To: motor design. Subject: small servo motor, kick-off

We make drive parts and sell them through dealers to builders and repairers of packaging, handling and textile machines. They need a small three-phase AC servo motor with position feedback and a connection box on its body. It must replace a worn motor in an existing machine, using the drive and cables already there. We plan 5,000 a year, at a factory cost of no more than 140 euros.

**Performance**
- 0.7 Nm at stall, 0.55 Nm at 6000 rpm (350 W) and 2 Nm peak, from a 230 V inverter with a 310 V DC link, at 40 °C ambient.
- Detent torque below 0.05 Nm, for steady textile drives.
- Position error within 15 arcmin.
- 120 N radial load at the middle of the shaft end, 20,000 hours at 6000 rpm.
- IP65, with the shaft end toward spray or gearbox oil.

**Fixed interfaces**
- Mounting: 40 mm pilot, j6, and four M5 screws on a 63 mm circle, fitted from the motor's side.
- Shaft end: 9 k6 x 20 mm, keyed, with an M3 centre thread. Supply the coupling half, to take a disc pack with a 16 mm pilot and four M4 screws on a 24 mm circle.
- Cables: two screened cables, 6 mm outside, with bare cores; one has 4 x 0.5 mm², the other 4 pairs of 0.14 mm². They bend to an 18 mm radius.
- The drive reads a resolver at 7 V, 10 kHz, and a thermistor.

**Room and mass**
- 110 mm behind the mounting face.
- 55 mm above the shaft axis, including the cables' way out.
- 95 mm from the axis to the end of the cable entry, on the left or right as ordered.
- 1.4 kg with the coupling half.

A fitter must be able to change a cable on site without soldering, and without opening the motor itself.

## Design

**1. Loads and voltage set the limits**

The 120 N acts 10 mm in front of the mounting face. The bearing centres will lie 11.3 and 63.5 mm behind it, a span of 52.2 mm.
- Front bearing: 120 × 73.5 / 52.2 = 169 N.
- Rear bearing: 120 × 21.3 / 52.2 = 49 N.

A 310 V link gives at most 310 / √2 = 219 V between lines. That caps the turns at 6000 rpm.

**2. A 55 mm frame in four sections**

The M5 holes lie 22.3 mm off each centre line. A 55 mm square flange leaves 2.5 mm of metal outside each 5.5 mm hole, so there is no need for a larger frame. The length is cover 5, feedback housing 33, stator housing 50 and front shield 11: 99 mm.

One deep casting for stator and feedback would save a joint. It loses on cost: it needs a large die, and draft along a bore that must be parallel. The stator housing is therefore a sawn extrusion, and only the short, complicated ends are cast. Four M3 x 65 screws tie the front three sections together, and a dowel at each of their joints squares them. The cover has two screws of its own.

The extrusion's notched corners clear the M5 heads. The feedback housing closes the notches at the back, so the screws enter from the side and are turned with an angled key.

**3. Twelve separate teeth, eight poles**

A one-piece stator needs fewer stampings, but its wire must pass through narrow slot mouths. Separate teeth are wound from outside and then joined, so each takes 88 turns of 0.375 mm wire.

- The stack is 30 mm long with a 28 mm bore; the rotor is 27 mm, leaving a 0.5 mm gap.
- Four coils in series give an estimated 29 V per 1000 rpm, or 174 V at 6000 rpm. With 110 turns it would be 29 × 110 / 88 × 6 = 218 V, leaving nothing to drive current.
- At an estimated 0.45 Nm/A when hot, 0.7 Nm takes 1.6 A.
- Sheet of 0.5 mm needs 60 layers a tooth; 0.35 mm would need 86. The cost aim decides for 0.5 mm, at the price of more iron loss at 400 Hz.
- Twelve slots and eight poles cog every 15°. Two rows of magnets, 7.5° apart, oppose each other's cogging. One core does for both rows: its corners stand 3.75° off the keyway, and the second core is turned over.

Polyester liners, moulded caps and vacuum-cast epoxy insulate the winding. The epoxy also carries heat to the housing.

**4. Getting heat out of a small body**

A coil's 7.3 g of copper is about 7.4 m of wire, so a phase has about 6.7 Ω hot. Stall loss is 3 × 1.6² × 6.7 = 51 W. The four sides (0.022 m²) shed about 27 W at a 105 K rise and 12 W/m²K. The rest must leave through the flange and the box.

The teeth are therefore shrunk into the housing, 50.1 mm into 50 H7. At 180 °C the bore grows by 160 × 23e-6 × 50 = 0.18 mm, so they drop in. At 125 °C about 0.04 mm of grip remains at nominal size. H7 can take 0.025 mm of it, so the tooth ring needs a tolerance before release. A thermistor bead on a coil of each phase guards the winding.

**5. Bearings, shaft and seal**

The front bearing is a 6001, held by a lip and circlips. The rear 608 slides under a 60 N wave spring, so heat growth can't load the pair. An O-ring stops its outer ring creeping.

- Front, with a 5.1 kN catalogue rating: equivalent load 0.56 × 169 + 2.0 × 60 = 215 N; (5100 / 215)³ × 10⁶ / (6000 × 60) = 37,000 h.
- Rear, with 3.3 kN: 0.56 × 49 + 1.8 × 60 = 135 N, or 40,000 h.

The 42CrMo4 shaft sees 32 × 1200 / (π × 9³) = 17 MPa bending at its 9 mm shoulder. With 14 MPa torsion at 2 Nm, tripled for notches, that is about 90 MPa; the steel endures over 300 MPa. Stiffness and a hard seal track matter more than strength. The FKM seal has a sprung lip outward and a second lip with grease between them.

**6. Feedback without a second pair of bearings**

An encased resolver would bring its own bearings and a coupling, with only 11 mm of length to spare. A frameless size 15 unit sits directly on the shaft, keyed and clamped by a nut. Two clips hold its outer part, which is turned to the winding's zero before clamping.

**7. A flat box with cables leaving sideways**

Cables leaving through the top would add an 18 mm bend and a 6 mm cable to a box whose lid already lies 48.3 mm above the axis. Side entry adds no height, as long as the cables are led off level, not turned up as drawn. The box is 85 mm long, and the glands' noses end 84 mm from the axis.

A square pattern of neck screws lets the box point left or right. Pointing forward, the glands' noses would pass the mounting face by 7 mm, so that position is ruled out.

Body and lid are zinc: it casts the 1.5 mm rim and connects the cable screens to earth. It is heavier than aluminium, which the mass limit allows. One screw and a hook hold the lid.

**8. Wiring and coupling**

- A ring board links the coils. Three leads of 1.3 mm and two thermistor leads pass a silicone bush, and rise through the neck with six resolver leads.
- On the terminal board, the cables' bare cores, all but earth, go into push-in terminals. Three different plugs take the motor's leads, so none can be exchanged.
- Earth has a crimped ring lug on its own screw in the box and a lead to a screw in the frame.
- The slit aluminium hub needs 2 Nm. One M4 at 3.9 kN, levered 19:10 about the hinge, gives roughly 3900 × 1.9 × 0.1 × 0.009 = 6.7 Nm by friction. The key is a safeguard.

**9. Making**

- Front shield, feedback housing, cover: A380 die castings, machined only at seats, faces and holes. At 5,000 a year this avoids milling the ribs and rooms from solid.
- Stator housing: 6063-T6 extrusion, sawn, bored, reamed, painted.
- Box and lid: zinc die castings, drafted, then tapped or drilled and nickel-plated.
- Laminations: progressive die, with interlocks.
- Caps and retaining rings: moulded PA6-GF30 V0. Lead bush: moulded silicone.
- Liners: hot-formed film. Separators and gaskets: die-cut.
- Rotor cores: sintered, with a constant section. Balance rings: turned brass.
- Shaft: turned, keywayed, hardened at the seal, ground. Hub: turned, broached, slit.
- Resolver clips: stamped spring steel. Both circuit boards: etched FR4, soldered.
- Bought: bearings, seal, resolver, magnets, glands, connectors, springs and screws.

**10. Assembly and service**

1. Stack, cap, line and wind each tooth; join twelve, add separators, rings, board and thermistor.
2. Warm the housing, drop in the stator, pot it.
3. Build and balance the rotor; fit the rear bearing, resolver spacer and key.
4. Fit the front bearing and its circlip in the shield, press in the rotor, then add the shaft's circlip and the seal.
5. Thread the leads through the feedback housing, seat it, guide in the rotor from the front, and tighten the tie screws.
6. Fit the frame earth, then fit and zero the resolver.
7. Fit box, board, glands and leads; close lid and cover; fit the hub.

A cable change needs only the lid, the gland, the push-in terminals and, for the power cable, the earth lug. The resolver is reached behind two cover screws. The potted stator isn't repairable.

**11. Check against the brief**

- Stall and rated torque: to be tested for temperature. Flange and box must carry at least 24 W at stall, or the stack must grow into the 11 mm to spare. A heat-insulating mount would reduce them.
- Peak 2 Nm: to be tested; expected only up to about 4500 rpm. The brief's author must be asked if that is enough.
- 6000 rpm on 310 V: 174 V against 219 V; to be tested under load.
- Detent: estimated 0.02 Nm, to be tested.
- Position: the resolver is rated at 10 arcmin; to be tested as mounted.
- Radial load for 20,000 h: met for bearing fatigue, 37,000 h at the worse bearing; grease life to be tested. A 40 N outward pull as well would raise the equivalent load to 0.56 × 169 + 1.8 × 100 = 275 N and cut it to about 17,700 h, so steady thrust isn't rated.
- IP65: to be tested, with oil at the shaft seal too, and above all at the cover's two free corners, which need screws if they leak.
- Interfaces: met, with a 40 j6 pilot, 5.5 mm holes on 63 mm, keyed 9 k6 x 20 end with M3, 6 mm glands, 7 V 10 kHz resolver, thermistor, and a 16 mm pilot and four M4 on 24 mm for the disc pack.
- Length 99 of 110 mm, height above axis 48.3 of 55 mm with the cables led off level, as they must still be drawn, reach to the cable entry's end 84 of 95 mm: met, left or right.
- Mass: estimated 1.25 of 1.4 kg, to be weighed.
- Cable change without solder or opening the motor: met; the earth core needs a crimping tool.
- 140 euros: not costed, to be priced before release. The extruded housing, 0.5 mm sheet, common rotor core and die-cast ends serve it.

Two more weak spots remain. The housing is only 1.8 mm thick at its notches, where shrink stress gathers. The fit alone can bring 0.1 / 50 × 70,000 = 140 MPa, against a yield of about 170 MPa, so the notch stress must be worked out, and a stronger alloy such as 6082-T6 chosen if it is too high; the M5 heads leave only about 0.4 mm for a thicker wall. Zinc settles under load, so the neck screws have spring washers and only 0.5 Nm. If they loosen in a hot test, the box must be aluminium.

design.py (build123d, millimetres) builds the pieces and their assembly, and ends with product, the parts list, where each made piece names the folder of its shop programs. Its other words: bodies: what moves as one, the first standing still; joins: how the copies of a body hold; joints: a tree, each at 0 in the pose drawn; cables: drawn only; order: each copy with the way it comes from, and how far; show: about six seconds of the product at work; part_of: the larger machine; in_place: wound, tied or threaded where it sits; yearly: how many are made in a year; spec: the ratings, loads, sizes and flows of such a product; turn: leaves its place by turning; drives: what moves each axis; tools: tool points with their payload; tolerances: datums, sizes and fits that matter, by piece. Part 1 of 2:

FILE: design.py
"""Three-phase AC servo motor, 55 mm frame, with resolver and flat terminal box.

Pieces on the motor's axis are built with z along the shaft, toward its free end, and y up.
Pieces of the terminal box are built with z up and the glands toward -x.
"""
import math
from functools import cache

from build123d import *


# Body, and where each part of it starts, measured from the rear face
FRAME = 55
COVER_L, FEEDBACK_L, HOUSING_L, SHIELD_L = 5, 33, 50, 11
AT_FEEDBACK = COVER_L
AT_HOUSING = AT_FEEDBACK + FEEDBACK_L
AT_SHIELD = AT_HOUSING + HOUSING_L
NOTCH, NOTCH_R = 17.5, 5  # corner notches for the heads of the fixing screws
FLAT, STEP, RIB_R = 15.5, 1.3, 0.6  # the stator housing's flats and the steps beside them
CORNER = 3  # chamfer along the edges of cover and feedback housing
STOCK, CAST_R = 0.5, 0.5  # cast on faces that are machined, and in inside corners
LEAD_IN, SHAFT_LEAD = 0.4, 0.3  # on spigots and seats, and on the shaft's steps
FIT = 0.02  # play of spigots and slip fits
GASKET_T, GASKET_GAP = 0.8, 0.55  # cellular rubber between machined faces, free and squeezed
FOAM_T, FOAM_GAP = 1.5, 1  # the same between cast faces
CORD, GROOVE_W, GROOVE_DEEP, GROOVE_FROM = 1.5, 2, 1.2, 1  # O-rings on the spigots

# Screws: pitch, head diameter, head height and key; clearance holes
SCREWS = {2: (0.4, 3.8, 2, 1.5), 2.5: (0.45, 4.5, 2.5, 2), 3: (0.5, 5.5, 3, 2.5), 4: (0.7, 7, 4, 3)}
CLEAR = {2: 2.4, 2.5: 2.7, 3: 3.4, 4: 4.5}
CBORE_D, CBORE_DEEP, SINK_D = 6, 3.1, 6.8
RUN_OUT = 1.6  # a blind hole is drilled so many pitches deeper than it is tapped

# Front shield: the usual servo flange of this size, with a 40 j6 pilot and holes for M5 on a 63 circle
FLANGE_T, FLANGE_R, BOLT_CIRCLE, BOLT_HOLE = 6, 4.5, 63, 5.5
PILOT_D, PILOT_L, PILOT_IN, PILOT_SINK = 40, 2.5, 35, 0.5  # inside the pilot, shield and seal lie behind the mounting face
PILOT_LIMITS = [-0.005, 0.011]  # ISO 286 j6
SPIGOT_L, SPIGOT_IN = 4.2, 43  # both shields
FRONT_BEARING = (12, 17.1, 28, 8)  # 6001: bore, over the inner ring, outside, width
BORE_CLIP = (29.4, 1.2)  # DIN 472 28: groove diameter, thickness
SHAFT_CLIP = (11.5, 1)  # DIN 471 12
SEAL_W, SEAL_PRESS = 5, 0.2  # DIN 3760 AS 12 x 28 x 5, in the bearing's bore
AT_FLANGE = AT_SHIELD + SHIELD_L
AT_SEAL = AT_FLANGE - PILOT_SINK - SEAL_W
SEAL_ROOM = 0.6  # behind the seal, which is pressed in flush: the shaft's circlip turns clear of it under the preload
AT_BORE_CLIP = AT_SEAL - SEAL_ROOM - BORE_CLIP[1]
AT_FRONT_BEARING = AT_BORE_CLIP - FRONT_BEARING[3]
FRONT_HUB_D, FRONT_LIP_D, FRONT_LIP_T, FRONT_POCKET = 34, 24, 1.2, 7.5  # the bearing goes in from outside, against the lip
FRONT_HUB_L = AT_SHIELD - AT_FRONT_BEARING + FRONT_LIP_T
TIE_SCREWS = [(x, y) for x in (-14.6, 14.6) for y in (-23.6, 23.6)]
TIE_L, TIE_TAP = 65, 8.5
DOWEL_D, DOWEL_L, DOWEL_DEEP, DOWEL_AT, DOWEL_PLAY = 2, 6, 3.6, (24.8, -11.3), 0.1  # ISO 2338, one in each end of the stator housing

# Feedback housing and cover
ROOM_W, ROOM_DEEP, PAD_W, PAD_Y = 47.4, 29.5, 24, 22  # the room, and the thick wall under the neck
COVER_SCREWS = [(-20.7, 20.7), (20.7, -20.7)]
COVER_EDGE, COVER_DISC_D, COVER_DISC_DEEP = 1.2, 52, 0.2  # its chamfer, and the turned disc on its face
COVER_PILOT_D, COVER_PILOT_L, COVER_WEB, COVER_TAP = 48, 2.5, 2.3, 7.5
LAND_D, LAND_PLAY = 5.5, 0.3  # each cover screw clamps the cover on a land that stands through the gasket
COVER_BOSS = 4.7  # from a cover screw to the edge of its boss, which carries the gasket round the land
COVER_SEAT_L = COVER_PILOT_L + 0.3  # the spigot ends clear of its floor
REAR_BEARING = (8, 12.5, 22, 7)  # 608
REAR_HUB_D, REAR_HUB_FROM, REAR_HUB_TO, REAR_WEB_D = 28, 23.5, 34, 15
SPRING_SEAT, SPRING_L, SPRING_T, SPRING_W = 25.4, 1.6, 0.3, 2.4
SEAT_GROOVE = 30.5  # an O-ring here keeps the floating bearing from creeping in its seat
RESOLVER_D, RESOLVER_BODY_D, RESOLVER_ROTOR_D, RESOLVER_BORE = 37, 33, 20, 6.35  # size 15
RESOLVER_L, RESOLVER_RIM, RESOLVER_SEAT = 16, 4, 22
POST_ANGLES, POST_TOP, POST_TAP = (25, 205, 135, 315), RESOLVER_SEAT - RESOLVER_RIM, 5.5
CLIP_AT, CLIP_W, CLIP_NOSE, CLIP_HEEL, CLIP_T = 21.8, 6.4, 16.6, 25, 1.2  # a strap from the resolver's rim to a land on the post
HEEL_FROM, UNDER_CLIP, CLIP_SEAT_W = 23.5, 0.6, 6  # the post is relieved under the screw, so the strap always bears on the rim
FRAME_EARTH_AT, FRAME_EARTH_Z, FRAME_EARTH_TAP = (19.6, 19.6), 21, 6  # the frame's own earth screw
LEAD_R, LEAD_ANGLES, SENSOR_ANGLE = 18.6, (75, 90, 105), 45  # where the leads leave the winding
WINDOW_R, WINDOW_W, BUSH_WALL, BUSH_LIP = 17.8, 5.4, 0.9, 0.45  # their way through the bearing wall

# Stator: 12 slots, 8 poles
TEETH, STATOR_D, STATOR_BORE, REAR_BORE = 12, 50, 28, 49
SHRINK_FIT = 0.1  # the warm housing shrinks onto the teeth, which centres, cools and earths them; half of it is left at 125 C
STACK_L, STACK_FROM, SHEET_T = 30, 9.4, 0.5
AT_STACK = AT_HOUSING + STACK_FROM
SHEETS = round(STACK_L / SHEET_T)  # the press gauges the strip and stacks to height, within half a sheet
TOOTH_W, SHOE_X, YOKE_X, SHOE_W, SHOE_SLOPE, TONGUE = 3.6, 15, 21.6, 6, 20, 0.5
STATOR_PIN_L, STATOR_PIN_AT, BACK_GROOVE_X = 3, STACK_FROM + STACK_L - 3, 24.4  # a dowel in the housing's floor runs in the groove on a tooth's back
PEG_AT, PEG_TURN, PEG_D, PEG_L = 23.6, 7.5, 1.2, 3  # two holes in the yoke: one for the cap's peg, one for the ring's
INTERLOCKS, INTERLOCK_D, INTERLOCK_H = [(16.5, 0), (20.5, 0)], 1.2, 0.25
LINER_T, LINER_PROUD, LINER_GAP = 0.25, 1.5, 0.27  # the liner stands out of the stack at both ends, and laps the caps
LINER_L = STACK_L + 2 * LINER_PROUD
RELIEF_FROM, RELIEF_DEEP = 4.6, 0.6  # the yoke steps back behind the liner's edge, so that the shortest way from wire to iron is 1.5, all of it in resin
SEPARATOR_FROM, SEPARATOR_TO, SEPARATOR_L = 14.4, 22.8, 37  # a strip between each two coils, from the slot's mouth into that step
COIL_FROM, COIL_TO, COIL_GAP, COIL_BUILD, WIRE_D = 15.3, 21.3, 0.2, 2.7, 0.4  # seven layers at most
CAP_R, CAP_LIP_H, CAP_WALL_R, CAP_WALL_W, CAP_FOOT = 0.5, 4, 22.9, 9.2, 0.9
CAP_T = LINER_PROUD + CAP_R
CAP_H = CAP_T + COIL_BUILD
PINS, PIN_D, PIN_L, PIN_DEEP = [(14, -1.7), (14, 1.7)], 0.8, 4.8, 2.2  # terminal pins, in a block on the rear cap's lip
PIN_BLOCK_X, PIN_BLOCK_W, BOARD_SEAT, BOARD_PEG_D, BOARD_PEG_L = 12.9, 5.8, 5, 1, 2.2
RING_IN, RING_OUT, RING_H = 46, 48.6, 2
WINDING_BOARD_D, WINDING_BOARD_BORE, WINDING_BOARD_T = 41.5, 25.8, 1
PIN_HOLE, LEAD_HOLE, LEAD_D = 1, 1, 1.3
AT_WINDING_BOARD = AT_STACK - BOARD_SEAT - WINDING_BOARD_T
SENSOR_TEETH, SENSOR_R, SENSOR_D, SENSOR_L = (-30, 0, 30), 19.6, 2.4, 6  # a sleeved bead on a coil of each phase
RESIN_H, RESIN_R, RESIN_COVER = 7.5, 21.3, 0.25  # the potting over the winding board, and over the front coil ends
RESIN_TRAP = (4.6, 1.5, 0.4)  # a groove between the resin and the rear spigot's seat: from, wide, deep
LINE_VOLTS, STALL_AMPS, PEAK_AMPS = 220, 1.6, 4.9  # what both boards carry, with the magnets hot

# Rotor
POLES, CORE_AF, CORE_BORE, CORE_L = 8, 22, 13, STACK_L / 2
SKEW = 7.5  # between the two rows of magnets: half a period of the cogging
MAGNET_W, MAGNET_D, ROTOR_D = 8.2, 26.6, 27
BALANCE_D, BALANCE_T, BALANCE_R, BALANCE_HOLE = 23, 3, 9, 2
AT_SHAFT = 3
AT_RESOLVER = AT_FEEDBACK + RESOLVER_SEAT - RESOLVER_L
AT_REAR_BEARING = AT_FEEDBACK + SPRING_SEAT + SPRING_L
SPACER_D, SPACER_L = 12, AT_REAR_BEARING - AT_RESOLVER - RESOLVER_L  # the nut clamps the resolver's rotor through it, and the rear bearing
NUT_D, NUT_PITCH, NUT_H, NUT_THREAD_L, RELIEF_D, RELIEF_W = 6, 1, 5.2, 8.5, 4.6, 2
END_D, END_L, END_TAP = 9, 20, 9  # IEC 60072-1 shaft end 9 k6 x 20, its shoulder in the plane of the mounting face, with a DIN 332 M3 centre
RAMP_D, RAMP_ANGLE = 10.6, 30  # the seal's way onto its seat
END_KEY, CORE_KEY, RESOLVER_KEY = (3, 12, 1.8), (3, 28, 1.8), (2, 10, 1.2)  # DIN 6885 A: width, length, depth in the shaft
KEY_W, KEY_FROM_END, HUB_KEYWAY = END_KEY[0], 4, 1.4
K5 = 0.005  # the middle of the tolerance of bearing seats and shaft end
SHAFT_STEPS = [  # diameter, and how far from the shaft's rear end it ends
    (NUT_D, NUT_THREAD_L + RELIEF_W),
    (RESOLVER_BORE - FIT, AT_RESOLVER + RESOLVER_L + 0.5 - AT_SHAFT),
    (REAR_BEARING[0] + K5, AT_REAR_BEARING + REAR_BEARING[3] - AT_SHAFT),
    (11, AT_STACK - BALANCE_T - SHAFT_LEAD - AT_SHAFT),
    (CORE_BORE - FIT, AT_STACK + STACK_L + BALANCE_T - AT_SHAFT),
    (15.5, AT_FRONT_BEARING - AT_SHAFT),
    (FRONT_BEARING[0] + K5, AT_FLANGE - AT_SHAFT),
    (END_D + K5, AT_FLANGE + END_L - AT_SHAFT),
]
SHAFT_LIMITS = {2: (0.001, 0.007), 6: (0.001, 0.009), 7: (0.001, 0.01)}  # by step, over its nominal size: ISO 286 k5 on both bearing seats, k6 on the end
SHAFT_L = SHAFT_STEPS[-1][1]
SHAFT_GROOVE = AT_FRONT_BEARING + FRONT_BEARING[3] - AT_SHAFT
KEYWAYS = [  # which key, on which diameter, and where
    (END_KEY, END_D, SHAFT_L - KEY_FROM_END - END_KEY[1] / 2),
    (CORE_KEY, CORE_BORE, AT_STACK + CORE_L - AT_SHAFT),
    (RESOLVER_KEY, RESOLVER_BORE, AT_RESOLVER + RESOLVER_L / 2 + 1.5 - AT_SHAFT),
]

# Coupling hub: a slit clamp hub
HUB_D, HUB_L = 32, 22.5
HUB_NOSE_D, HUB_NOSE_L = 11.5, 1  # the nose bears on the shaft's shoulder
SLIT_W, SLIT_TO = 1, 10  # the slit runs through the bore to a hinge behind the keyway
CLAMP_AT, CLAMP_SEAT, CLAMP_L, CLAMP_CBORE = (-9, 7.5), 5.5, 12, 8  # one M4 across it: 3.9 kN hold about 6 Nm, and slit and counterbore balance its weight
HUB_PILOT_D, HUB_PILOT_L, HUB_CIRCLE, HUB_HOLES, HUB_TAP = 16, 2, 24, 4, 8  # they centre and hold the coupling's disc pack

# Terminal box; heights from the seat of its neck
BOX_AT, BOX_W, BOX_END = 22, 41, -64.5
NECK_W, NECK_CORNER, NECK_SEAT = 25, 3, 26.8
BOX_UNDER, SEAM, SEAM_R, BOX_TOP, LIP_T, LID_EDGE = 6.5, 17, 1, 21.5, 2, 0.8
BOX_FACE = BOX_END + LIP_T
LID_SCREW_X, LID_RECESS = 13.6, 0.8
FIELD_X, FIELD_SIZE, FIELD_DEEP = -57.3, (4.5, 20), 0.3  # the sunk field for the type mark
GLAND_Y, GLAND_Z, GLAND_D, GLAND_AF, GLAND_L, GLAND_NOSE, CABLE_D = 9.25, 10.3, 16, 14, 14, 7.5, 6
GLAND_THREAD, GLAND_PITCH, END_WALL = 12, 1.5, 5.5  # EN 60423 M12 x 1.5
INSERT_D, INSERT_FROM = 12, 6  # the gland's rubber insert
FLOOR, RIM_TOP, RIM_T, LID_PLAY, WELL_FLOOR, WELL_W = 8.3, 18.2, 1.5, 0.2, 2.9, 21.4
RIM_W = BOX_W - 2 * (RIM_T + LID_PLAY)
NECK_PAD, NECK_PILOT_D, NECK_PILOT_L, WIRE_WAY = 18.6, 14, 1.5, 11
NECK_SCREWS, NECK_TAP = [(x, y) for x in (-7, 7) for y in (-7, 7)], 7
NECK_WASHER = (3.2, 5.5, 0.45)  # as tightened
HOOK_Z, HOOK_D, HOOK_L = 15.4, 2.4, 1.7  # a stud between the glands that the lid's lip hooks over
LID_BOSS_D, TOWER, TOWER_TAP = 5.6, (9.2, 8.6, 1.5), 8.5  # under the lid's screw
BOARD_X, BOARD_L, BOARD_W, BOARD_T, BOARD_Z = -29, 26, 33, 1.6, 12.2
BOARD_SCREWS, BOARD_TAP, BOARD_EAR = [(-15.5, 1.6), (3.2, 0.8)], 4, 5.6
EARTH_AT, EARTH_Z, EARTH_TAP, BOND_TURN = (1, 13.9), 14.2, 5.4, 80
SOCKET_L, PLUG_OUT, TERMINAL_L, TERMINAL_H = 6, 3, 9, 4
# Toward the motor, three sockets of which none takes another's plug: ways, pitch, place across the board, wire, width, height
SOCKETS = {"Power": (3, 4, 10.1, 1.4, 12.6, 4.2), "Signal": (6, 1.25, -11.5, 0.9, 9.6, 3.6), "Sensor": (2, 2, -3.4, 1.2, 6, 4.2)}
# Toward the glands, push-in terminals for the cables' bare cores: ways, pitch, place across the board, wire
TERMINALS = {"Power": (3, 4, 10.1, 1.8), "Signal": (8, 2, -8.1, 1.2)}
LUG_T, LUG_L, WASHER_T = 0.6, 7.5, 0.4

UP = (Align.CENTER, Align.CENTER, Align.MIN)
DOWN = (Align.CENTER, Align.CENTER, Align.MAX)


def polar(r, angle):
    return r * math.cos(math.radians(angle)), r * math.sin(math.radians(angle))


def tan(angle):
    return math.tan(math.radians(angle))


def section(*points):
    """Half a section through the z axis, from (radius, z) points."""
    with BuildSketch(Plane.XZ) as sketch:
        with BuildLine():
            Polyline(*points, close=True)
        make_face()
    return sketch.sketch


def octagon(width, corner, z):
    """A square with chamfered corners."""
    with BuildSketch(Plane.XY.offset(z)) as sketch:
        Rectangle(width, width)
        chamfer(sketch.vertices(), corner)
    return sketch.sketch


def box_outline(width, end, z, corner=0):
    """The terminal box in plan: round about the neck, straight at the glands."""
    with BuildSketch(Plane.XY.offset(z)) as sketch:
        with BuildLine():
            Polyline((0, width / 2), (end, width / 2), (end, -width / 2), (0, -width / 2))
            ThreePointArc((0, -width / 2), (width / 2, 0), (0, width / 2))
        make_face()
        if corner:
            fillet(sketch.vertices().group_by(Axis.X)[0], corner)
    return sketch.sketch


def arc_slot(r, start, end, width, z):
    with BuildSketch(Plane.XY.offset(z)) as sketch:
        with BuildLine(mode=Mode.PRIVATE) as path:
            CenterArc((0, 0), r, start, end - start)
        SlotArc(path.wire(), width)
    return sketch.sketch


def window(width, z):
    return arc_slot(WINDOW_R, SENSOR_ANGLE, LEAD_ANGLES[-1], width, z)


def roots(builder, z):
    """The inside corners that lie at height z."""
    return builder.edges().filter_by(Plane.XY).filter_by_position(Axis.Z, z - 0.01, z + 0.01).filter_by(Edge.is_interior)


def tapped(d, depth):
    """What drill and tap take out of a blind hole, from z = 0 down."""
    core, floor = (d - SCREWS[d][0]) / 2, -depth - RUN_OUT * SCREWS[d][0]
    with BuildPart() as hole:
        revolve(section((0, 0), (d / 2, 0), (d / 2, -depth), (core, -depth), (core, floor), (0, floor - core * tan(20))))
    return hole.part


def drilled(d, depth):
    """What a drill takes out, from z = 0 down."""
    with BuildPart() as hole:
        revolve(section((0, 0), (d / 2, 0), (d / 2, -depth), (0, -depth - d / 2 * tan(20))))
    return hole.part


def spigot(d, face, way):
    """A shield's spigot with its O-ring groove and lead-in, from the joint face to its end."""
    r, root = (d - FIT) / 2, d / 2 - GROOVE_DEEP
    steps = [(r, 0), (r, GROOVE_FROM), (root, GROOVE_FROM), (root, GROOVE_FROM + GROOVE_W), (r, GROOVE_FROM + GROOVE_W), (r, SPIGOT_L - LEAD_IN), (r - LEAD_IN, SPIGOT_L)]
    return [(x, face + way * z) for x, z in steps]


# ---------------------------------------------------------------- housing

@cache
def cast_front_shield():
    face, nose, floor = SHIELD_L + STOCK, SHIELD_L + PILOT_L + STOCK, SHIELD_L - PILOT_SINK + STOCK
    hub, ring, seat, lip = FRONT_HUB_D / 2, SPIGOT_IN / 2, FRONT_BEARING[2] / 2, FRONT_LIP_T - FRONT_HUB_L + STOCK
    with BuildPart() as shield:
        with BuildSketch(Plane.XY.offset(face)):
            RectangleRounded(FRAME, FRAME, FLANGE_R)
        extrude(amount=-face - STOCK, taper=1)
        with BuildSketch(Plane.XY.offset(-STOCK)):
            with GridLocations(2 * NOTCH + 20, 2 * NOTCH + 20, 2, 2):
                RectangleRounded(20, 20, NOTCH_R)
        extrude(amount=SHIELD_L - FLANGE_T + STOCK, taper=2, mode=Mode.SUBTRACT)
        # pilot, spigot and bearing hub
        revolve(section((0, nose), (PILOT_D / 2 + 0.4, nose), (PILOT_D / 2 + 0.6, face), (0, face)))
        revolve(section((0, -STOCK), (STATOR_D / 2 + 0.6, -STOCK), (STATOR_D / 2 + 0.4, -SPIGOT_L), (0, -SPIGOT_L)))
        revolve(section((0, 0), (hub, 0), (hub, -FRONT_HUB_L), (0, -FRONT_HUB_L)))
        # cored ring between hub and spigot, with four ribs; the hub's end tapers away from the winding
        revolve(section((hub - 2.6, -FRONT_HUB_L), (ring + 0.05, -FRONT_HUB_L), (ring - 0.55, FRONT_POCKET - 0.8), (ring - 1.3, FRONT_POCKET),
                        (hub + 1.3, FRONT_POCKET), (hub + 0.6, FRONT_POCKET - 0.8), (hub, 2 - FRONT_HUB_L)), mode=Mode.SUBTRACT)
        with BuildSketch(Plane.XY.offset(FRONT_POCKET)):
            with PolarLocations((hub + ring) / 2, 4, 45):
                Rectangle(7, 3)
        extrude(amount=-FRONT_POCKET, taper=3)
        # one core forms the pilot's recess and the seat of bearing and seal
        revolve(section((0, -FRONT_HUB_L), (FRONT_LIP_D / 2, -FRONT_HUB_L), (FRONT_LIP_D / 2 + 0.15, lip), (seat - 0.8, lip), (seat - 0.25, floor),
                        (PILOT_IN / 2 - 0.6, floor), (PILOT_IN / 2 - 0.3, nose), (0, nose)), mode=Mode.SUBTRACT)
        # eight cores beside the corner notches, four of them leads for the tie screws' holes
        with BuildSketch(Plane.XY.offset(-STOCK)):
            with Locations(*TIE_SCREWS, *[(y, x) for x, y in TIE_SCREWS]):
                Circle(1.5)
        extrude(amount=FRONT_POCKET + STOCK, taper=2.5, mode=Mode.SUBTRACT)
        for z in (lip, floor, FRONT_POCKET, face):
            fillet(roots(shield, z), CAST_R)
    return shield.part


def front_bore():
    """(radius, z) from the pilot's face in to the bearing's lip."""
    seat, floor, lip = FRONT_BEARING[2] / 2, SHIELD_L - PILOT_SINK, FRONT_LIP_T - FRONT_HUB_L
    return [(PILOT_IN / 2, SHIELD_L + PILOT_L), (PILOT_IN / 2, floor), (seat + LEAD_IN, floor), (seat, floor - 2 * LEAD_IN), (seat, lip), (FRONT_LIP_D / 2 - 1, lip)]


def make_front_shield():
    nose, pilot = SHIELD_L + PILOT_L, PILOT_D / 2
    with BuildPart() as shield:
        add(cast_front_shield())
        revolve(section((FRAME, 0), *spigot(STATOR_D, 0, -1), (FRAME, -SPIGOT_L)), mode=Mode.SUBTRACT)
        revolve(section((FRAME, SHIELD_L), (pilot, SHIELD_L), (pilot, nose - LEAD_IN), (pilot - LEAD_IN, nose),
                        (0, nose), (0, nose + 1), (FRAME, nose + 1)), mode=Mode.SUBTRACT)
        revolve(section((0, nose), *front_bore()), mode=Mode.SUBTRACT)
        with Locations((0, 0, AT_BORE_CLIP + BORE_CLIP[1] - AT_SHIELD)):
            Cylinder(BORE_CLIP[0] / 2, BORE_CLIP[1] + 0.1, align=DOWN, mode=Mode.SUBTRACT)
        with Locations((0, 0, SHIELD_L)):
            with PolarLocations(BOLT_CIRCLE / 2, 4, 45):
                Hole(BOLT_HOLE / 2, SHIELD_L)
            with Locations(*TIE_SCREWS):
                CounterBoreHole(CLEAR[3] / 2, CBORE_D / 2, CBORE_DEEP, SHIELD_L + 1)
        with Locations(Pos(*DOWEL_AT) * Rot(180, 0, 0)):
            add(drilled(DOWEL_D + DOWEL_PLAY, DOWEL_DEEP), mode=Mode.SUBTRACT)
    return shield.part


def housing_profile(bore):
    """The stator housing's extruded section."""
    with BuildSketch() as profile:
        Rectangle(2 * FLAT, FRAME)
        Rectangle(FRAME, 2 * FLAT)
        Rectangle(FRAME - 2 * STEP, FRAME - 2 * STEP)
        with GridLocations(2 * NOTCH + 20, 2 * NOTCH + 20, 2, 2):
            RectangleRounded(20, 20, NOTCH_R, mode=Mode.SUBTRACT)
        fillet([v for v in profile.vertices() if max(abs(v.X), abs(v.Y)) > NOTCH + NOTCH_R + 1], RIB_R)
        Circle(bore / 2, mode=Mode.SUBTRACT)
        with Locations(*TIE_SCREWS):
            Circle(CLEAR[3] / 2, mode=Mode.SUBTRACT)
    return profile.sketch


def make_stator_housing():
    front, rear = STATOR_D / 2, REAR_BORE / 2
    with BuildPart() as housing:
        extrude(housing_profile(REAR_BORE), amount=HOUSING_L)
        # the stator's seat and shoulder
        revolve(section((0, 0), (rear + LEAD_IN, 0), (rear, 2 * LEAD_IN), (rear, STACK_FROM), (front, STACK_FROM),
                        (front, HOUSING_L - 2 * LEAD_IN), (front + LEAD_IN, HOUSING_L), (0, HOUSING_L)), mode=Mode.SUBTRACT)
        with Locations((0, 0, RESIN_TRAP[0])):
            Cylinder(rear + RESIN_TRAP[2], RESIN_TRAP[1], align=UP, mode=Mode.SUBTRACT)
        # reamed holes for the dowels that clock the shields, and the hole that the stator's pin is sealed into
        with Locations(Pos(*DOWEL_AT) * Rot(180, 0, 0), Pos(*DOWEL_AT, HOUSING_L)):
            add(drilled(DOWEL_D, DOWEL_DEEP), mode=Mode.SUBTRACT)
        with Locations(Pos(0, -FRAME / 2, STATOR_PIN_AT) * Rot(90, 0, 0)):
            Hole((DOWEL_D + DOWEL_PLAY / 2) / 2, DOWEL_DEEP)
    return housing.part


@cache
def cast_feedback_housing():
    face, end = FEEDBACK_L + STOCK, FEEDBACK_L + SPIGOT_L
    hub, seat, web = REAR_HUB_D / 2, REAR_BEARING[2] / 2, REAR_WEB_D / 2
    with BuildPart() as housing:
        extrude(octagon(FRAME, CORNER + 0.4, -STOCK), amount=face + STOCK, taper=0.8)
        # the resolver's room
        with BuildSketch(Plane.XY.offset(-STOCK)) as room:
            Rectangle(ROOM_W, ROOM_W)
            with Locations(*[(x + math.copysign(7 - COVER_BOSS, x), y + math.copysign(7 - COVER_BOSS, y)) for x, y in COVER_SCREWS]):
                RectangleRounded(14, 14, 4, mode=Mode.SUBTRACT)
            fillet([v for v in room.vertices() if max(abs(v.X), abs(v.Y)) > ROOM_W / 2 - 0.01], 1.5)
        extrude(amount=ROOM_DEEP + STOCK, taper=1.8, mode=Mode.SUBTRACT)
        fillet(roots(housing, ROOM_DEEP), 2 * CAST_R)
        # lands for the cover, pad under the neck, posts under the resolver and bosses for the tie screws
        with Locations(*[(x, y, -STOCK) for x, y in COVER_SCREWS]):
            Cone(LAND_D / 2 + STOCK / 2, LAND_D / 2 + STOCK, GASKET_GAP, align=DOWN)
        with BuildSketch(Plane.XY.offset(ROOM_DEEP)):
            with Locations((0, PAD_Y - 1)):
                RectangleRounded(PAD_W, 5.8, 2, align=(Align.CENTER, Align.MIN))
        extrude(amount=-ROOM_DEEP - STOCK, taper=1.8)
        with BuildSketch(Plane.XY.offset(ROOM_DEEP)):
            with Locations(*[Rot(0, 0, angle) * Pos(CLIP_AT + 1, 0) for angle in POST_ANGLES]):
                SlotOverall(12.4, 6.6)
        extrude(amount=POST_TOP - STOCK - ROOM_DEEP, taper=2.5)
        with BuildSketch(Plane.XY.offset(ROOM_DEEP)):
            with Locations(*TIE_SCREWS):
                Circle(3.3)
        extrude(amount=FEEDBACK_L - TIE_TAP - 3 - ROOM_DEEP, taper=3)
        # boss for the frame's earth screw, with a cored lead
        with BuildSketch(Plane.XY.offset(ROOM_DEEP)):
            with Locations((FRAME_EARTH_AT[0] - 3.4, FRAME_EARTH_AT[1] - 3.4)):
                RectangleRounded(9, 9, 3, align=Align.MIN)
        extrude(amount=FRAME_EARTH_Z - ROOM_DEEP, taper=3)
        with Locations((*FRAME_EARTH_AT, FRAME_EARTH_Z)):
            Cone(1.25, 1, FRAME_EARTH_TAP, align=UP, mode=Mode.SUBTRACT)
        # spigot, which flares away from the winding, bearing hub and its cored seat
        revolve(section((0, face), (REAR_BORE / 2 + 0.6, face), (REAR_BORE / 2 + 0.4, end), (0, end)))
        revolve(section((0, end), (SPIGOT_IN / 2 + 1.4, end), (SPIGOT_IN / 2 + 0.7, end - 1.2), (SPIGOT_IN / 2 + 0.4, FEEDBACK_L),
                        (hub + 0.2, FEEDBACK_L), (hub, REAR_HUB_TO), (0, REAR_HUB_TO)), mode=Mode.SUBTRACT)
        revolve(section((0, ROOM_DEEP), (hub + 0.4, ROOM_DEEP), (hub, REAR_HUB_FROM), (0, REAR_HUB_FROM)))
        revolve(section((0, REAR_HUB_TO), (seat - 0.25, REAR_HUB_TO), (seat - 0.75, SPRING_SEAT + STOCK),
                        (web + 0.25, SPRING_SEAT + STOCK), (web, REAR_HUB_FROM), (0, REAR_HUB_FROM)), mode=Mode.SUBTRACT)
        for z in (SPRING_SEAT + STOCK, FEEDBACK_L, face):
            fillet(roots(housing, z), CAST_R)
        # the corners behind the cover screws are cored out from the front
        with BuildSketch(Plane.XY.offset(face)):
            with Locations(*[(x * 1.04, y * 1.04) for x, y in COVER_SCREWS]):
                Circle(3)
        extrude(amount=COVER_TAP + 3.5 - face, taper=2, mode=Mode.SUBTRACT)
        with Locations(*[(x, y, -STOCK - GASKET_GAP) for x, y in COVER_SCREWS]):
            Cone(1.25, 1, COVER_TAP, align=UP, mode=Mode.SUBTRACT)
        # window for the leads of winding and thermistor
        extrude(window(WINDOW_W, FEEDBACK_L), amount=ROOM_DEEP - FEEDBACK_L, taper=3, mode=Mode.SUBTRACT)
    return housing.part


def make_feedback_housing():
    seat, pilot, resolver = (REAR_BEARING[2] + FIT / 2) / 2, COVER_PILOT_D / 2, (RESOLVER_D + FIT) / 2
    top = Plane((0, NECK_SEAT, BOX_AT - AT_FEEDBACK), x_dir=(1, 0, 0), z_dir=(0, 1, 0))
    with BuildPart() as housing:
        add(cast_feedback_housing())
        revolve(section((FRAME, FEEDBACK_L), *spigot(REAR_BORE, FEEDBACK_L, 1), (FRAME, FEEDBACK_L + SPIGOT_L)), mode=Mode.SUBTRACT)
        revolve(section((0, REAR_HUB_TO), (seat + LEAD_IN, REAR_HUB_TO), (seat, REAR_HUB_TO - LEAD_IN), (seat, SPRING_SEAT), (0, SPRING_SEAT)), mode=Mode.SUBTRACT)
        with Locations((0, 0, SEAT_GROOVE)):
            Cylinder(REAR_BEARING[2] / 2 + GROOVE_DEEP, GROOVE_W, mode=Mode.SUBTRACT)
        revolve(section((0, -2), (FRAME, -2), (FRAME, 0), (pilot, 0), (pilot, COVER_SEAT_L),
                        (resolver, COVER_SEAT_L), (resolver, RESOLVER_SEAT), (0, RESOLVER_SEAT)), mode=Mode.SUBTRACT)
        with Locations(*COVER_SCREWS):
            Cylinder(LAND_D / 2, GASKET_GAP, align=DOWN)
        clamps = [Rot(0, 0, angle) for angle in POST_ANGLES[:2]]
        with BuildSketch(Plane.XY.offset(POST_TOP)):
            with Locations(*clamps), Locations((CLIP_HEEL + 0.2, 0)):
                RectangleRounded(12, CLIP_W + 0.4, CLIP_SEAT_W / 2, align=(Align.MAX, Align.CENTER))
        extrude(amount=-2 * STOCK, mode=Mode.SUBTRACT)
        with BuildSketch(Plane.XY.offset(POST_TOP + UNDER_CLIP)):
            with Locations(*clamps), Locations((HEEL_FROM - CLIP_SEAT_W / 2, 0)):
                SlotCenterToCenter(5, CLIP_SEAT_W, rotation=90)
        extrude(amount=-UNDER_CLIP - 2 * STOCK, mode=Mode.SUBTRACT)
        with Locations(*[Pos(*polar(CLIP_AT, angle), POST_TOP + UNDER_CLIP) * Rot(180, 0, 0) for angle in POST_ANGLES[:2]]):
            add(tapped(2.5, POST_TAP), mode=Mode.SUBTRACT)
        with Locations(*[Pos(x, y, -GASKET_GAP) * Rot(180, 0, 0) for x, y in COVER_SCREWS]):
            add(tapped(3, COVER_TAP), mode=Mode.SUBTRACT)
        with Locations(*[(x, y, FEEDBACK_L) for x, y in TIE_SCREWS]):
            add(tapped(3, TIE_TAP), mode=Mode.SUBTRACT)
        with Locations((*DOWEL_AT, FEEDBACK_L)):
            add(drilled(DOWEL_D + DOWEL_PLAY, DOWEL_DEEP), mode=Mode.SUBTRACT)
        with Locations(Pos(*FRAME_EARTH_AT, FRAME_EARTH_Z) * Rot(180, 0, 0)):
            add(tapped(3, FRAME_EARTH_TAP), mode=Mode.SUBTRACT)
        # the seat of the terminal box, with its wire way and screws
        with BuildSketch(top):
            RectangleRounded(NECK_W + 0.5, NECK_W + 0.5, NECK_CORNER)
        extrude(amount=1, mode=Mode.SUBTRACT)
        with BuildSketch(top):
            Circle(NECK_PILOT_D / 2)
            with Locations(*NECK_SCREWS):
                Circle(1.5)
        extrude(amount=-NECK_TAP, mode=Mode.SUBTRACT)
    return housing.part


@cache
def cast_cover():
    inside, end, pilot = COVER_L - GASKET_GAP + STOCK, COVER_L + COVER_PILOT_L, COVER_PILOT_D / 2
    with BuildPart() as cover:
        extrude(octagon(FRAME, CORNER, inside), amount=-inside - STOCK, taper=1.5)
        for side in range(0, 360, 90):
            with BuildSketch(Plane.XZ.rotated((0, 0, side))):
                Polygon((FRAME / 2 - COVER_EDGE - 1, -1), (FRAME / 2 + 1, -1), (FRAME / 2 + 1, COVER_EDGE + 1), align=None)
            extrude(amount=FRAME, both=True, mode=Mode.SUBTRACT)
        # spigot and dish
        revolve(section((0, inside), (pilot + 0.6, inside), (pilot + 0.4, end + STOCK), (0, end + STOCK)))
        revolve(section((0, COVER_WEB), (pilot - 3.5, COVER_WEB), (pilot - 2.5, COVER_WEB + 1), (pilot - 2.1, end + STOCK), (0, end + STOCK)), mode=Mode.SUBTRACT)
        for z in (COVER_WEB, inside):
            fillet(roots(cover, z), CAST_R)
    return cover.part


def make_cover():
    inside, end, pilot = COVER_L - GASKET_GAP, COVER_L + COVER_PILOT_L, COVER_PILOT_D / 2 - 0.05
    with BuildPart() as cover:
        add(cast_cover())
        Cylinder(FRAME, 1, align=DOWN, mode=Mode.SUBTRACT)
        Cone(COVER_DISC_D / 2, COVER_DISC_D / 2 - COVER_DISC_DEEP / tan(20), COVER_DISC_DEEP, align=UP, mode=Mode.SUBTRACT)
        revolve(section((FRAME, inside), (pilot, inside), (pilot, end - LEAD_IN), (pilot - LEAD_IN, end), (0, end), (0, end + 1), (FRAME, end + 1)), mode=Mode.SUBTRACT)
        with Locations(*[Pos(x, y) * Rot(180, 0, 0) for x, y in COVER_SCREWS]):
            CounterBoreHole(CLEAR[3] / 2, CBORE_D / 2, CBORE_DEEP, COVER_L)
    return cover.part


def make_cover_gasket():
    with BuildPart() as gasket:
        with BuildSketch():
            add(octagon(FRAME - 0.4, CORNER + 0.4, 0))
            Circle(COVER_PILOT_D / 2 + 0.1, mode=Mode.SUBTRACT)
            with Locations(*COVER_SCREWS):
                Circle((LAND_D + LAND_PLAY) / 2, mode=Mode.SUBTRACT)
        extrude(amount=GASKET_T)
    return gasket.part


@cache
def make_lead_bush():
    """A grommet in the bearing wall's window: its rim lies on z = 0, and its lip springs out behind the wall."""
    wall, lip_l = FEEDBACK_L - ROOM_DEEP, 1
    tail = WINDOW_W - 2 * wall * tan(3)
    with BuildPart() as bush:
        extrude(window(WINDOW_W + 1, 0), amount=BUSH_WALL, taper=2)
        extrude(window(WINDOW_W, 0), amount=-wall, taper=3)
        extrude(window(tail + 2 * BUSH_LIP, -wall), amount=-lip_l, taper=30)
        extrude(window(WINDOW_W - 2 * BUSH_WALL + 0.1, BUSH_WALL), amount=-wall - lip_l - BUSH_WALL, taper=1, mode=Mode.SUBTRACT)
    return bush.part


def make_resolver_clip():
    with BuildPart() as clip:
        with BuildSketch():
            with Locations((CLIP_HEEL - CLIP_AT, 0)):
                SlotOverall(CLIP_HEEL - CLIP_NOSE, CLIP_W, align=(Align.MAX, Align.CENTER))
            Circle(CLEAR[2.5] / 2, mode=Mode.SUBTRACT)
        extrude(amount=CLIP_T)
    return clip.part


# ---------------------------------------------------------------- stator

SHOE_TIP = (SHOE_X - (SHOE_W - TOOTH_W) / 2 * tan(SHOE_SLOPE), SHOE_W / 2)
SHOE_ANGLE = math.degrees(math.asin(SHOE_W / STATOR_BORE))
COIL_W = TOOTH_W + 2 * LINER_T
COIL_KNEE = (COIL_W / 2 + COIL_BUILD + COIL_GAP) / tan(180 / TEETH)  # from here outward the coil has all its layers


def tooth_outline():
    """One segment of the core: shoe, tooth and yoke, with a tongue on one side, a groove on the other and a keyway on its back."""
    half, outer, bore = 180 / TEETH, (STATOR_D + SHRINK_FIT) / 2, STATOR_BORE / 2
    inner = (YOKE_X + RELIEF_DEEP) / math.cos(math.radians(half))
    middle = (inner + outer) / 2
    swing = math.degrees(TONGUE / middle)
    flank = [polar(inner, half), (YOKE_X + RELIEF_DEEP, RELIEF_FROM + RELIEF_DEEP), (YOKE_X, RELIEF_FROM), (YOKE_X, TOOTH_W / 2),
             (SHOE_X, TOOTH_W / 2), SHOE_TIP, polar(bore, SHOE_ANGLE)]
    with BuildSketch() as outline:
        with BuildLine():
            Polyline(polar(outer, half), polar(middle, half + swing), *flank)
            ThreePointArc(polar(bore, SHOE_ANGLE), (bore, 0), polar(bore, -SHOE_ANGLE))
            Polyline(*[(x, -y) for x, y in reversed(flank)], polar(middle, swing - half), polar(outer, -half))
            ThreePointArc(polar(outer, -half), (outer, 0), polar(outer, half))
        make_face()
        with Locations((BACK_GROOVE_X, 0)):
            RectangleRounded(2, DOWEL_D + DOWEL_PLAY, 0.25, align=(Align.MIN, Align.CENTER), mode=Mode.SUBTRACT)
    return outline.sketch


def make_lamination():
    with BuildPart() as sheet:
        with BuildSketch():
            add(tooth_outline())
            with Locations(polar(PEG_AT, -PEG_TURN), polar(PEG_AT, PEG_TURN)):
                Circle(PEG_D / 2, mode=Mode.SUBTRACT)
        extrude(amount=SHEET_T)
        with Locations(*INTERLOCKS):
            Cylinder(INTERLOCK_D / 2, INTERLOCK_H, align=UP, mode=Mode.SUBTRACT)
            with Locations((0, 0, SHEET_T)):
                Cylinder(INTERLOCK_D / 2 + 0.01, INTERLOCK_H, align=UP)
    return sheet.part


def liner_corners(inset=0):
    """A face of the liner, so far from the iron: from the slot's middle along the yoke and the tooth, and over the shoe back to the slot's middle."""
    slope, floor = tan(180 / TEETH), TOOTH_W / 2 + inset
    rise = (SHOE_X * slope - LINER_GAP - TOOTH_W / 2) / (1 + slope * tan(SHOE_SLOPE))
    dx, dy = polar(inset, SHOE_SLOPE)
    return [(YOKE_X - inset, (YOKE_X - LINER_T) * slope - LINER_GAP), (YOKE_X - inset, floor), (SHOE_X + inset * tan(45 - SHOE_SLOPE / 2), floor),
            (SHOE_X - rise * tan(SHOE_SLOPE) + dx, TOOTH_W / 2 + rise + dy)]


@cache
def make_slot_liner():
    """A channel that holds one side of a coil."""
    outside, inside = liner_corners(), liner_corners(LINER_T)
    with BuildPart() as liner:
        with BuildSketch():
            with BuildLine():
                FilletPolyline(*outside, radius=2 * LINER_T)
                FilletPolyline(*inside, radius=LINER_T)
                for end in (0, -1):
                    Line(outside[end], inside[end])
            make_face()
        extrude(amount=LINER_L / 2, both=True)
    return liner.part


@cache
def make_phase_separator():
    with BuildPart() as strip:
        with BuildSketch():
            RectangleRounded(SEPARATOR_TO - SEPARATOR_FROM, SEPARATOR_L, 1)
        extrude(amount=LINER_T)
    return strip.part


def separator_place():
    """In the slot beside the first tooth."""
    return Rot(0, 0, 180 / TEETH) * Pos((SEPARATOR_FROM + SEPARATOR_TO) / 2, LINER_T / 2) * Rot(90, 0, 0)


def peg(length):
    """It is pressed into the yoke, from z = 0 down."""
    r = PEG_D / 2 + 0.03
    with BuildPart() as pin:
        revolve(section((0, 0), (r, 0), (r, 0.5 - length), (r - 0.15, -length), (0, -length)))
    return pin.part


@cache
def cap_body():
    """The saddle that the wire is wound over, between an inner lip and an outer wall. All three continue the tooth, so the liners lie on them."""
    bore = STATOR_BORE / 2 + 0.05
    with BuildPart() as cap:
        with BuildSketch(Plane.YZ.offset(SHOE_X - 0.4)) as saddle:
            Rectangle(TOOTH_W, CAP_T, align=(Align.CENTER, Align.MIN))
            fillet(saddle.vertices().group_by(Axis.Y)[-1], CAP_R)
        extrude(amount=YOKE_X - SHOE_X + 0.8)
        with BuildSketch():
            side = [(SHOE_X, TOOTH_W / 2), SHOE_TIP, (bore - 1, SHOE_W / 2)]
            Polygon(*side, *[(x, -y) for x, y in reversed(side)], align=None)
            Circle(bore, mode=Mode.SUBTRACT)
        extrude(amount=CAP_LIP_H, taper=0.5)
        with BuildSketch():
            Circle(CAP_WALL_R)
            with Locations((YOKE_X, 0)):
                Rectangle(3, CAP_WALL_W, align=(Align.MIN, Align.CENTER), mode=Mode.INTERSECT)
        extrude(amount=CAP_H, taper=0.5)
        # a foot with a peg; the retaining ring comes to lie on it
        with BuildSketch():
            with PolarLocations(RING_OUT / 2, 1, -PEG_TURN):
                RectangleRounded(2, 2.4, 0.4, align=(Align.MAX, Align.CENTER))
        extrude(amount=CAP_FOOT)
        with Locations(polar(PEG_AT, -PEG_TURN)):
            add(peg(PEG_L))
    return cap.part


@cache
def make_end_cap():
    """The front cap: its peg holds it, and the stack's two interlocks clock it."""
    with BuildPart() as cap:
        add(cap_body())
        with Locations(*INTERLOCKS):
            Cylinder(INTERLOCK_D / 2 + 0.03, INTERLOCK_H + 0.05, align=UP, mode=Mode.SUBTRACT)
    return cap.part


@cache
def make_terminal_cap():
    """The rear cap: two studs clock it in the interlocks' hollows. Its lip carries the terminal pins, and a seat and a peg for the winding board."""
    r, tip = BOARD_PEG_D / 2, BOARD_SEAT + BOARD_PEG_L
    with BuildPart(mode=Mode.PRIVATE) as pilot:
        revolve(section((0, BOARD_SEAT), (r, BOARD_SEAT), (r, tip - 0.8), (r - 0.25, tip), (0, tip)))
    with BuildPart() as cap:
        add(cap_body())
        with Locations(*INTERLOCKS):
            Cylinder(INTERLOCK_D / 2 - 0.02, INTERLOCK_H - 0.02, align=DOWN)
        with BuildSketch(Plane.XY.offset(CAP_FOOT)):
            with Locations((PIN_BLOCK_X, 0)):
                Rectangle(SHOE_TIP[0] - 0.1 - PIN_BLOCK_X, PIN_BLOCK_W, align=(Align.MIN, Align.CENTER))
        extrude(amount=CAP_LIP_H - CAP_FOOT, taper=0.5)
        with Locations((PINS[0][0], 0, CAP_LIP_H)):
            Box(1.8, 1.3, BOARD_SEAT - CAP_LIP_H, align=UP)
        with Locations((PINS[0][0], 0)):
            add(pilot.part)
        with Locations(*[(x, y, CAP_LIP_H) for x, y in PINS]):
            Cylinder((PIN_D - FIT / 2) / 2, PIN_DEEP, align=DOWN, mode=Mode.SUBTRACT)
    return cap.part


@cache
def coil_body():
    """The outside of a coil: it grows with the slot until it has all its layers."""
    with BuildPart() as body:
        for x in (COIL_FROM, COIL_KNEE, COIL_TO):
            build = min(x * tan(180 / TEETH) - COIL_GAP - COIL_W / 2, COIL_BUILD)
            with BuildSketch(Plane.YZ.offset(x)):
                RectangleRounded(COIL_W + 2 * build, STACK_L + 2 * (CAP_T + build), CAP_R + build)
        loft(ruled=True)
        # each end is wrapped twice round its terminal pin
        with BuildSketch(Plane.XY.offset(-STACK_L / 2 - CAP_LIP_H)):
            with Locations(*PINS):
                Circle(PIN_D / 2 + WIRE_D)
        extrude(amount=-2 * WIRE_D)
        with BuildSketch(Plane.YZ.offset(PINS[0][0])):
            with Locations(*[(y - math.copysign(0.5, y), -STACK_L / 2 - CAP_LIP_H - 0.8 * WIRE_D) for _, y in PINS]):
                Circle(WIRE_D / 2)
        extrude(amount=COIL_KNEE - PINS[0][0] - 0.2)
    return body.part


@cache
def make_coil():
    """88 turns in seven layers."""
    with BuildPart() as coil:
        add(coil_body())
        with BuildSketch(Plane.YZ):
            RectangleRounded(COIL_W, STACK_L + 2 * CAP_T, CAP_R)
        extrude(amount=STATOR_D / 2, mode=Mode.SUBTRACT)
        with Locations(*PINS):
            Cylinder(PIN_D / 2, STACK_L, align=DOWN, mode=Mode.SUBTRACT)
    return coil.part


@cache
def make_retaining_ring():
    with BuildPart() as ring:
        revolve(section((RING_IN / 2, 0), (RING_OUT / 2, 0), (RING_OUT / 2 - 0.04, RING_H), (RING_IN / 2 + 0.04, RING_H)))
        with PolarLocations(PEG_AT, TEETH, PEG_TURN):
            add(peg(CAP_FOOT + PEG_L))
    return ring.part


@cache
def winding_board_outline():
    """A ring, notched for the thermistor's three beads."""
    with BuildSketch() as outline:
        Circle(WINDING_BOARD_D / 2)
        Circle(WINDING_BOARD_BORE / 2, mode=Mode.SUBTRACT)
        with Locations(*[Rot(0, 0, angle) * Pos(SENSOR_R - SENSOR_D / 2 - 0.1, 0) for angle in SENSOR_TEETH]):
            RectangleRounded(6, SENSOR_L + 0.4, 1, align=(Align.MIN, Align.CENTER), mode=Mode.SUBTRACT)
    return outline.sketch


def make_winding_board():
    with BuildPart() as board:
        with BuildSketch():
            add(winding_board_outline())
            with PolarLocations(0, TEETH), Locations(*PINS):
                Circle(PIN_HOLE / 2, mode=Mode.SUBTRACT)
            with PolarLocations(PINS[0][0], TEETH):
                Circle(BOARD_PEG_D / 2 + 0.05, mode=Mode.SUBTRACT)
            with Locations(*[polar(LEAD_R, angle) for angle in LEAD_ANGLES]):
                Circle(LEAD_HOLE / 2, mode=Mode.SUBTRACT)
        extrude(amount=WINDING_BOARD_T)
    return board.part


@cache
def make_thermistor():
    """Three beads in series, each in its insulating sleeve, and the sleeve's end where the two leads leave. z = 0 is the stack's rear face."""
    middle, link = 0.02 - CAP_H - SENSOR_D / 2, -BOARD_SEAT - WINDING_BOARD_T - 0.55
    with BuildPart(mode=Mode.PRIVATE) as bead:
        Cylinder(SENSOR_D / 2, SENSOR_L, rotation=(90, 0, 0))
        fillet(bead.edges().filter_by(GeomType.CIRCLE), 1)
    with BuildPart() as sensor:
        with BuildSketch(Plane.XZ.rotated((0, 0, SENSOR_TEETH[0]))):
            with Locations((SENSOR_R - 0.1, link)):
                Circle(0.5)
        revolve(revolution_arc=SENSOR_ANGLE - SENSOR_TEETH[0])
        with Locations(*[Rot(0, 0, angle) * Pos(SENSOR_R, 0, middle) for angle in SENSOR_TEETH]):
            add(bead.part)
        with Locations((*polar(LEAD_R - 0.1, SENSOR_ANGLE), -RESIN_H)):
            Cylinder(1.8, RESIN_H - BOARD_SEAT - WINDING_BOARD_T, align=UP)
    return sensor.part

def make_potting():
    """Epoxy, cast under vacuum between a mandrel and two end plugs, which keep it off both spigots' seats.
    It fills the slots, covers the coil ends and the winding board, and leads the winding's heat to the housing."""
    bore, face, rim, half = STATOR_BORE / 2 + 0.1, STACK_L / 2, CAP_FOOT + RING_H, 180 / TEETH
    inner, step, wall = PIN_BLOCK_X - 0.2, RING_IN / 2 + 0.5, CAP_WALL_R + 0.2
    front = [(bore, 0), (STATOR_D / 2, 0), (STATOR_D / 2, rim), (step, rim), (wall, CAP_H + RESIN_COVER), (COIL_KNEE, CAP_H + RESIN_COVER),
             (COIL_FROM, CAP_LIP_H + RESIN_COVER / 2), (bore, CAP_LIP_H + RESIN_COVER / 2)]
    rear = [(bore, 0), (REAR_BORE / 2, 0), (REAR_BORE / 2, rim), (step, rim), (wall, CAP_H), (RESIN_R + 0.3, CAP_H), (RESIN_R, BOARD_SEAT + 0.5), (RESIN_R, RESIN_H),
            (inner, RESIN_H), (inner, CAP_FOOT), (bore, CAP_FOOT)]
    front_face, rear_face = Pos(0, 0, face), Rot(180, 0, 0) * Pos(0, 0, face)
    with BuildPart() as resin:
        revolve(section(*[(r, face + z) for r, z in front]))
        revolve(section(*[(r, -face - z) for r, z in rear]))
        with BuildSketch():
            RegularPolygon(YOKE_X + 0.03, TEETH, major_radius=False, rotation=half)
            Circle(math.hypot(*liner_corners()[-1]) - 0.2, mode=Mode.SUBTRACT)
        extrude(amount=LINER_L / 2 + 0.1, both=True, mode=Mode.SUBTRACT)
        with Locations(front_face * Pos(0, 0, CAP_FOOT), rear_face * Pos(0, 0, CAP_FOOT)):
            add(make_retaining_ring(), mode=Mode.SUBTRACT)
        with PolarLocations(0, TEETH):
            add(coil_body(), mode=Mode.SUBTRACT)
            with Locations(front_face):
                add(make_end_cap(), mode=Mode.SUBTRACT)
            with Locations(rear_face):
                add(make_terminal_cap(), mode=Mode.SUBTRACT)
                with Locations(*[(x, y, CAP_LIP_H - PIN_DEEP) for x, y in PINS]):
                    Cylinder(PIN_D / 2, PIN_L, align=UP, mode=Mode.SUBTRACT)
        with BuildSketch(Plane.XY.offset(-face - BOARD_SEAT)):
            add(winding_board_outline())
        extrude(amount=-WINDING_BOARD_T, mode=Mode.SUBTRACT)
        with Locations((0, 0, -face)):
            add(make_thermistor(), mode=Mode.SUBTRACT)
        with Locations(*[(*polar(LEAD_R, angle), -face - RESIN_H) for angle in LEAD_ANGLES]):
            Cylinder(LEAD_D / 2 + 0.05, RESIN_H - BOARD_SEAT, align=UP, mode=Mode.SUBTRACT)
        # in the slots: their mouths, the steps in the yoke, and the wedges beside the coils' outer layers
        with BuildSketch():
            with PolarLocations(bore + 0.05, TEETH, half):
                Rectangle(0.4, 1.2, align=(Align.MIN, Align.CENTER))
            with PolarLocations(SEPARATOR_TO - 0.02, TEETH, half):
                Rectangle(0.38, 1.2, align=(Align.MAX, Align.CENTER))
            flank = COIL_W / 2 + COIL_BUILD + 0.03
            for side in (-1, 1):
                with PolarLocations(0, TEETH):
                    Polygon(*[(x, side * y) for x, y in ((COIL_KNEE + 0.3, flank), (COIL_TO - 0.05, flank), (COIL_TO - 0.05, flank + 0.57))][::side], align=None)
        extrude(amount=LINER_L / 2 + 0.3, both=True)
        with PolarLocations(0, TEETH), Locations(separator_place()):
            add(make_phase_separator(), mode=Mode.SUBTRACT)
    return max(resin.solids(), key=lambda solid: solid.volume)


# ---------------------------------------------------------------- rotor

def shaft_profile(steps, first=0):
    """(radius, z) along stepped diameters, with a lead-in on each outer corner and a ramp on the seal's seat."""
    points, start = [], first
    for k, (d, end) in enumerate(steps):
        before, after = (steps[k - 1][0] if k else 0), (steps[k + 1][0] if k + 1 < len(steps) else 0)
        lead = min(SHAFT_LEAD, (d - before) / 2) if k else 2 * LEAD_IN
        points += [(d / 2 - lead, start), (d / 2, start + lead)] if d > before else [(d / 2, start)]
        ramp = (d - RAMP_D) / 2 if k == len(steps) - 2 else 0
        points += [(d / 2, end - (ramp / tan(RAMP_ANGLE) or SHAFT_LEAD)), (d / 2 - (ramp or SHAFT_LEAD), end)] if d > after else [(d / 2, end)]
        start = end
    return [p for k, p in enumerate(points) if not k or math.dist(p, points[k - 1]) > 1e-6]


def make_shaft():
    with BuildPart() as shaft:
        revolve(section((0, 0), *shaft_profile(SHAFT_STEPS), (0, SHAFT_L)))
        for root, start, width in ((RELIEF_D, NUT_THREAD_L, RELIEF_W), (SHAFT_CLIP[0], SHAFT_GROOVE, SHAFT_CLIP[1] + 0.1)):
            revolve(section((root / 2, start), (8, start), (8, start + width), (root / 2, start + width)), mode=Mode.SUBTRACT)
        for (width, length, deep), d, z in KEYWAYS:
            with BuildSketch(Plane((0, d / 2 - deep, z), x_dir=(0, 0, 1), z_dir=(0, 1, 0))):
                SlotOverall(length, width)
            extrude(amount=width, mode=Mode.SUBTRACT)
        with Locations((0, 0, SHAFT_L)):
            add(tapped(3, END_TAP), mode=Mode.SUBTRACT)
            Cone(0, 2, 2 / tan(30), align=DOWN, mode=Mode.SUBTRACT)
        Cone(1, 0, 1 / tan(30), align=UP, mode=Mode.SUBTRACT)
    return shaft.part


def make_rotor_core(bore=CORE_BORE):
    """Its corners stand half the skew off its keyway, so the second core, turned over, lies the whole skew from the first."""
    with BuildPart() as core:
        with BuildSketch() as outline:
            RegularPolygon(CORE_AF / 2, POLES, major_radius=False, rotation=SKEW / 2)
            fillet(outline.vertices(), 0.8)
            Circle(bore / 2, mode=Mode.SUBTRACT)
            RectangleRounded(CORE_BORE / 2 + HUB_KEYWAY + 0.1, KEY_W + FIT, 0.25, align=(Align.MIN, Align.CENTER), mode=Mode.SUBTRACT)
        extrude(amount=CORE_L)
    return core.part


def make_magnet():
    with BuildPart() as magnet:
        with BuildSketch():
            Circle(MAGNET_D / 2)
            with Locations((CORE_AF / 2, 0)):
                Rectangle(CORE_AF, MAGNET_W, align=(Align.MIN, Align.CENTER), mode=Mode.INTERSECT)
        extrude(amount=CORE_L)
    return magnet.part


def make_ring(bore, outside, width, edge=0):
    """A bearing ring, a spacer, a washer, or the wrap over the magnets."""
    with BuildPart() as ring:
        Cylinder(outside / 2, width, align=UP)
        Hole(bore / 2)
        if edge:
            chamfer(ring.edges().filter_by(GeomType.CIRCLE), edge)
    return ring.part


def make_balance_ring():
    """One at each end of the cores. Its hole offsets the play over the cores' key; the balancing machine drills the rest, to G2.5 in two planes."""
    with BuildPart() as ring:
        add(make_ring(CORE_BORE, BALANCE_D, BALANCE_T))
        with Locations((-BALANCE_R, 0)):
            Hole(BALANCE_HOLE / 2)
    return ring.part


def make_key(width, length, _):
    with BuildPart() as key:
        with BuildSketch():
            SlotOverall(length, width)
        extrude(amount=width)
    return key.part


def make_coupling_hub():
    r, bore, pilot, floor = HUB_D / 2, (END_D + FIT) / 2, HUB_PILOT_D / 2, HUB_L - HUB_PILOT_L
    with BuildPart() as hub:
        revolve(section((bore + SHAFT_LEAD, 0), (HUB_NOSE_D / 2, 0), (HUB_NOSE_D / 2, HUB_NOSE_L), (r - LEAD_IN, HUB_NOSE_L), (r, HUB_NOSE_L + LEAD_IN),
                        (r, HUB_L - LEAD_IN), (r - LEAD_IN, HUB_L), (pilot + LEAD_IN, HUB_L), (pilot, HUB_L - LEAD_IN), (pilot, floor), (bore, floor), (bore, SHAFT_LEAD)))
        Box(END_D / 2 + HUB_KEYWAY, KEY_W + FIT, HUB_L, align=(Align.MIN, Align.CENTER, Align.MIN), mode=Mode.SUBTRACT)
        with Locations((SLIT_TO, 0)):
            Box(HUB_D, SLIT_W, HUB_L, align=(Align.MAX, Align.CENTER, Align.MIN), mode=Mode.SUBTRACT)
        # the clamp screw: counterbore, clearance as far as the slit, and thread beyond it
        for d, start, end in ((CLAMP_CBORE, CLAMP_SEAT, r), (CLEAR[4], 0, r), (4, -r, 0)):
            with Locations(Pos(CLAMP_AT[0], start, CLAMP_AT[1]) * Rot(-90, 0, 0)):
                Cylinder(d / 2, end - start, align=UP, mode=Mode.SUBTRACT)
        with Locations((0, 0, HUB_L)), PolarLocations(HUB_CIRCLE / 2, HUB_HOLES, 45):
            add(tapped(4, HUB_TAP), mode=Mode.SUBTRACT)
    return hub.part


# ---------------------------------------------------------------- terminal box

def board_screws():
    return [(BOARD_X + x, y) for x, y in BOARD_SCREWS]


def gland_axes():
    return [Pos(BOX_FACE, y, GLAND_Z) * Rot(0, 90, 0) for y in (-GLAND_Y, GLAND_Y)]


def gland_core():
    """The cored hole that a gland's thread is cut in."""
    with BuildPart() as core:
        Cone(5, 4.75, END_WALL + 1, align=UP)
    return core.part
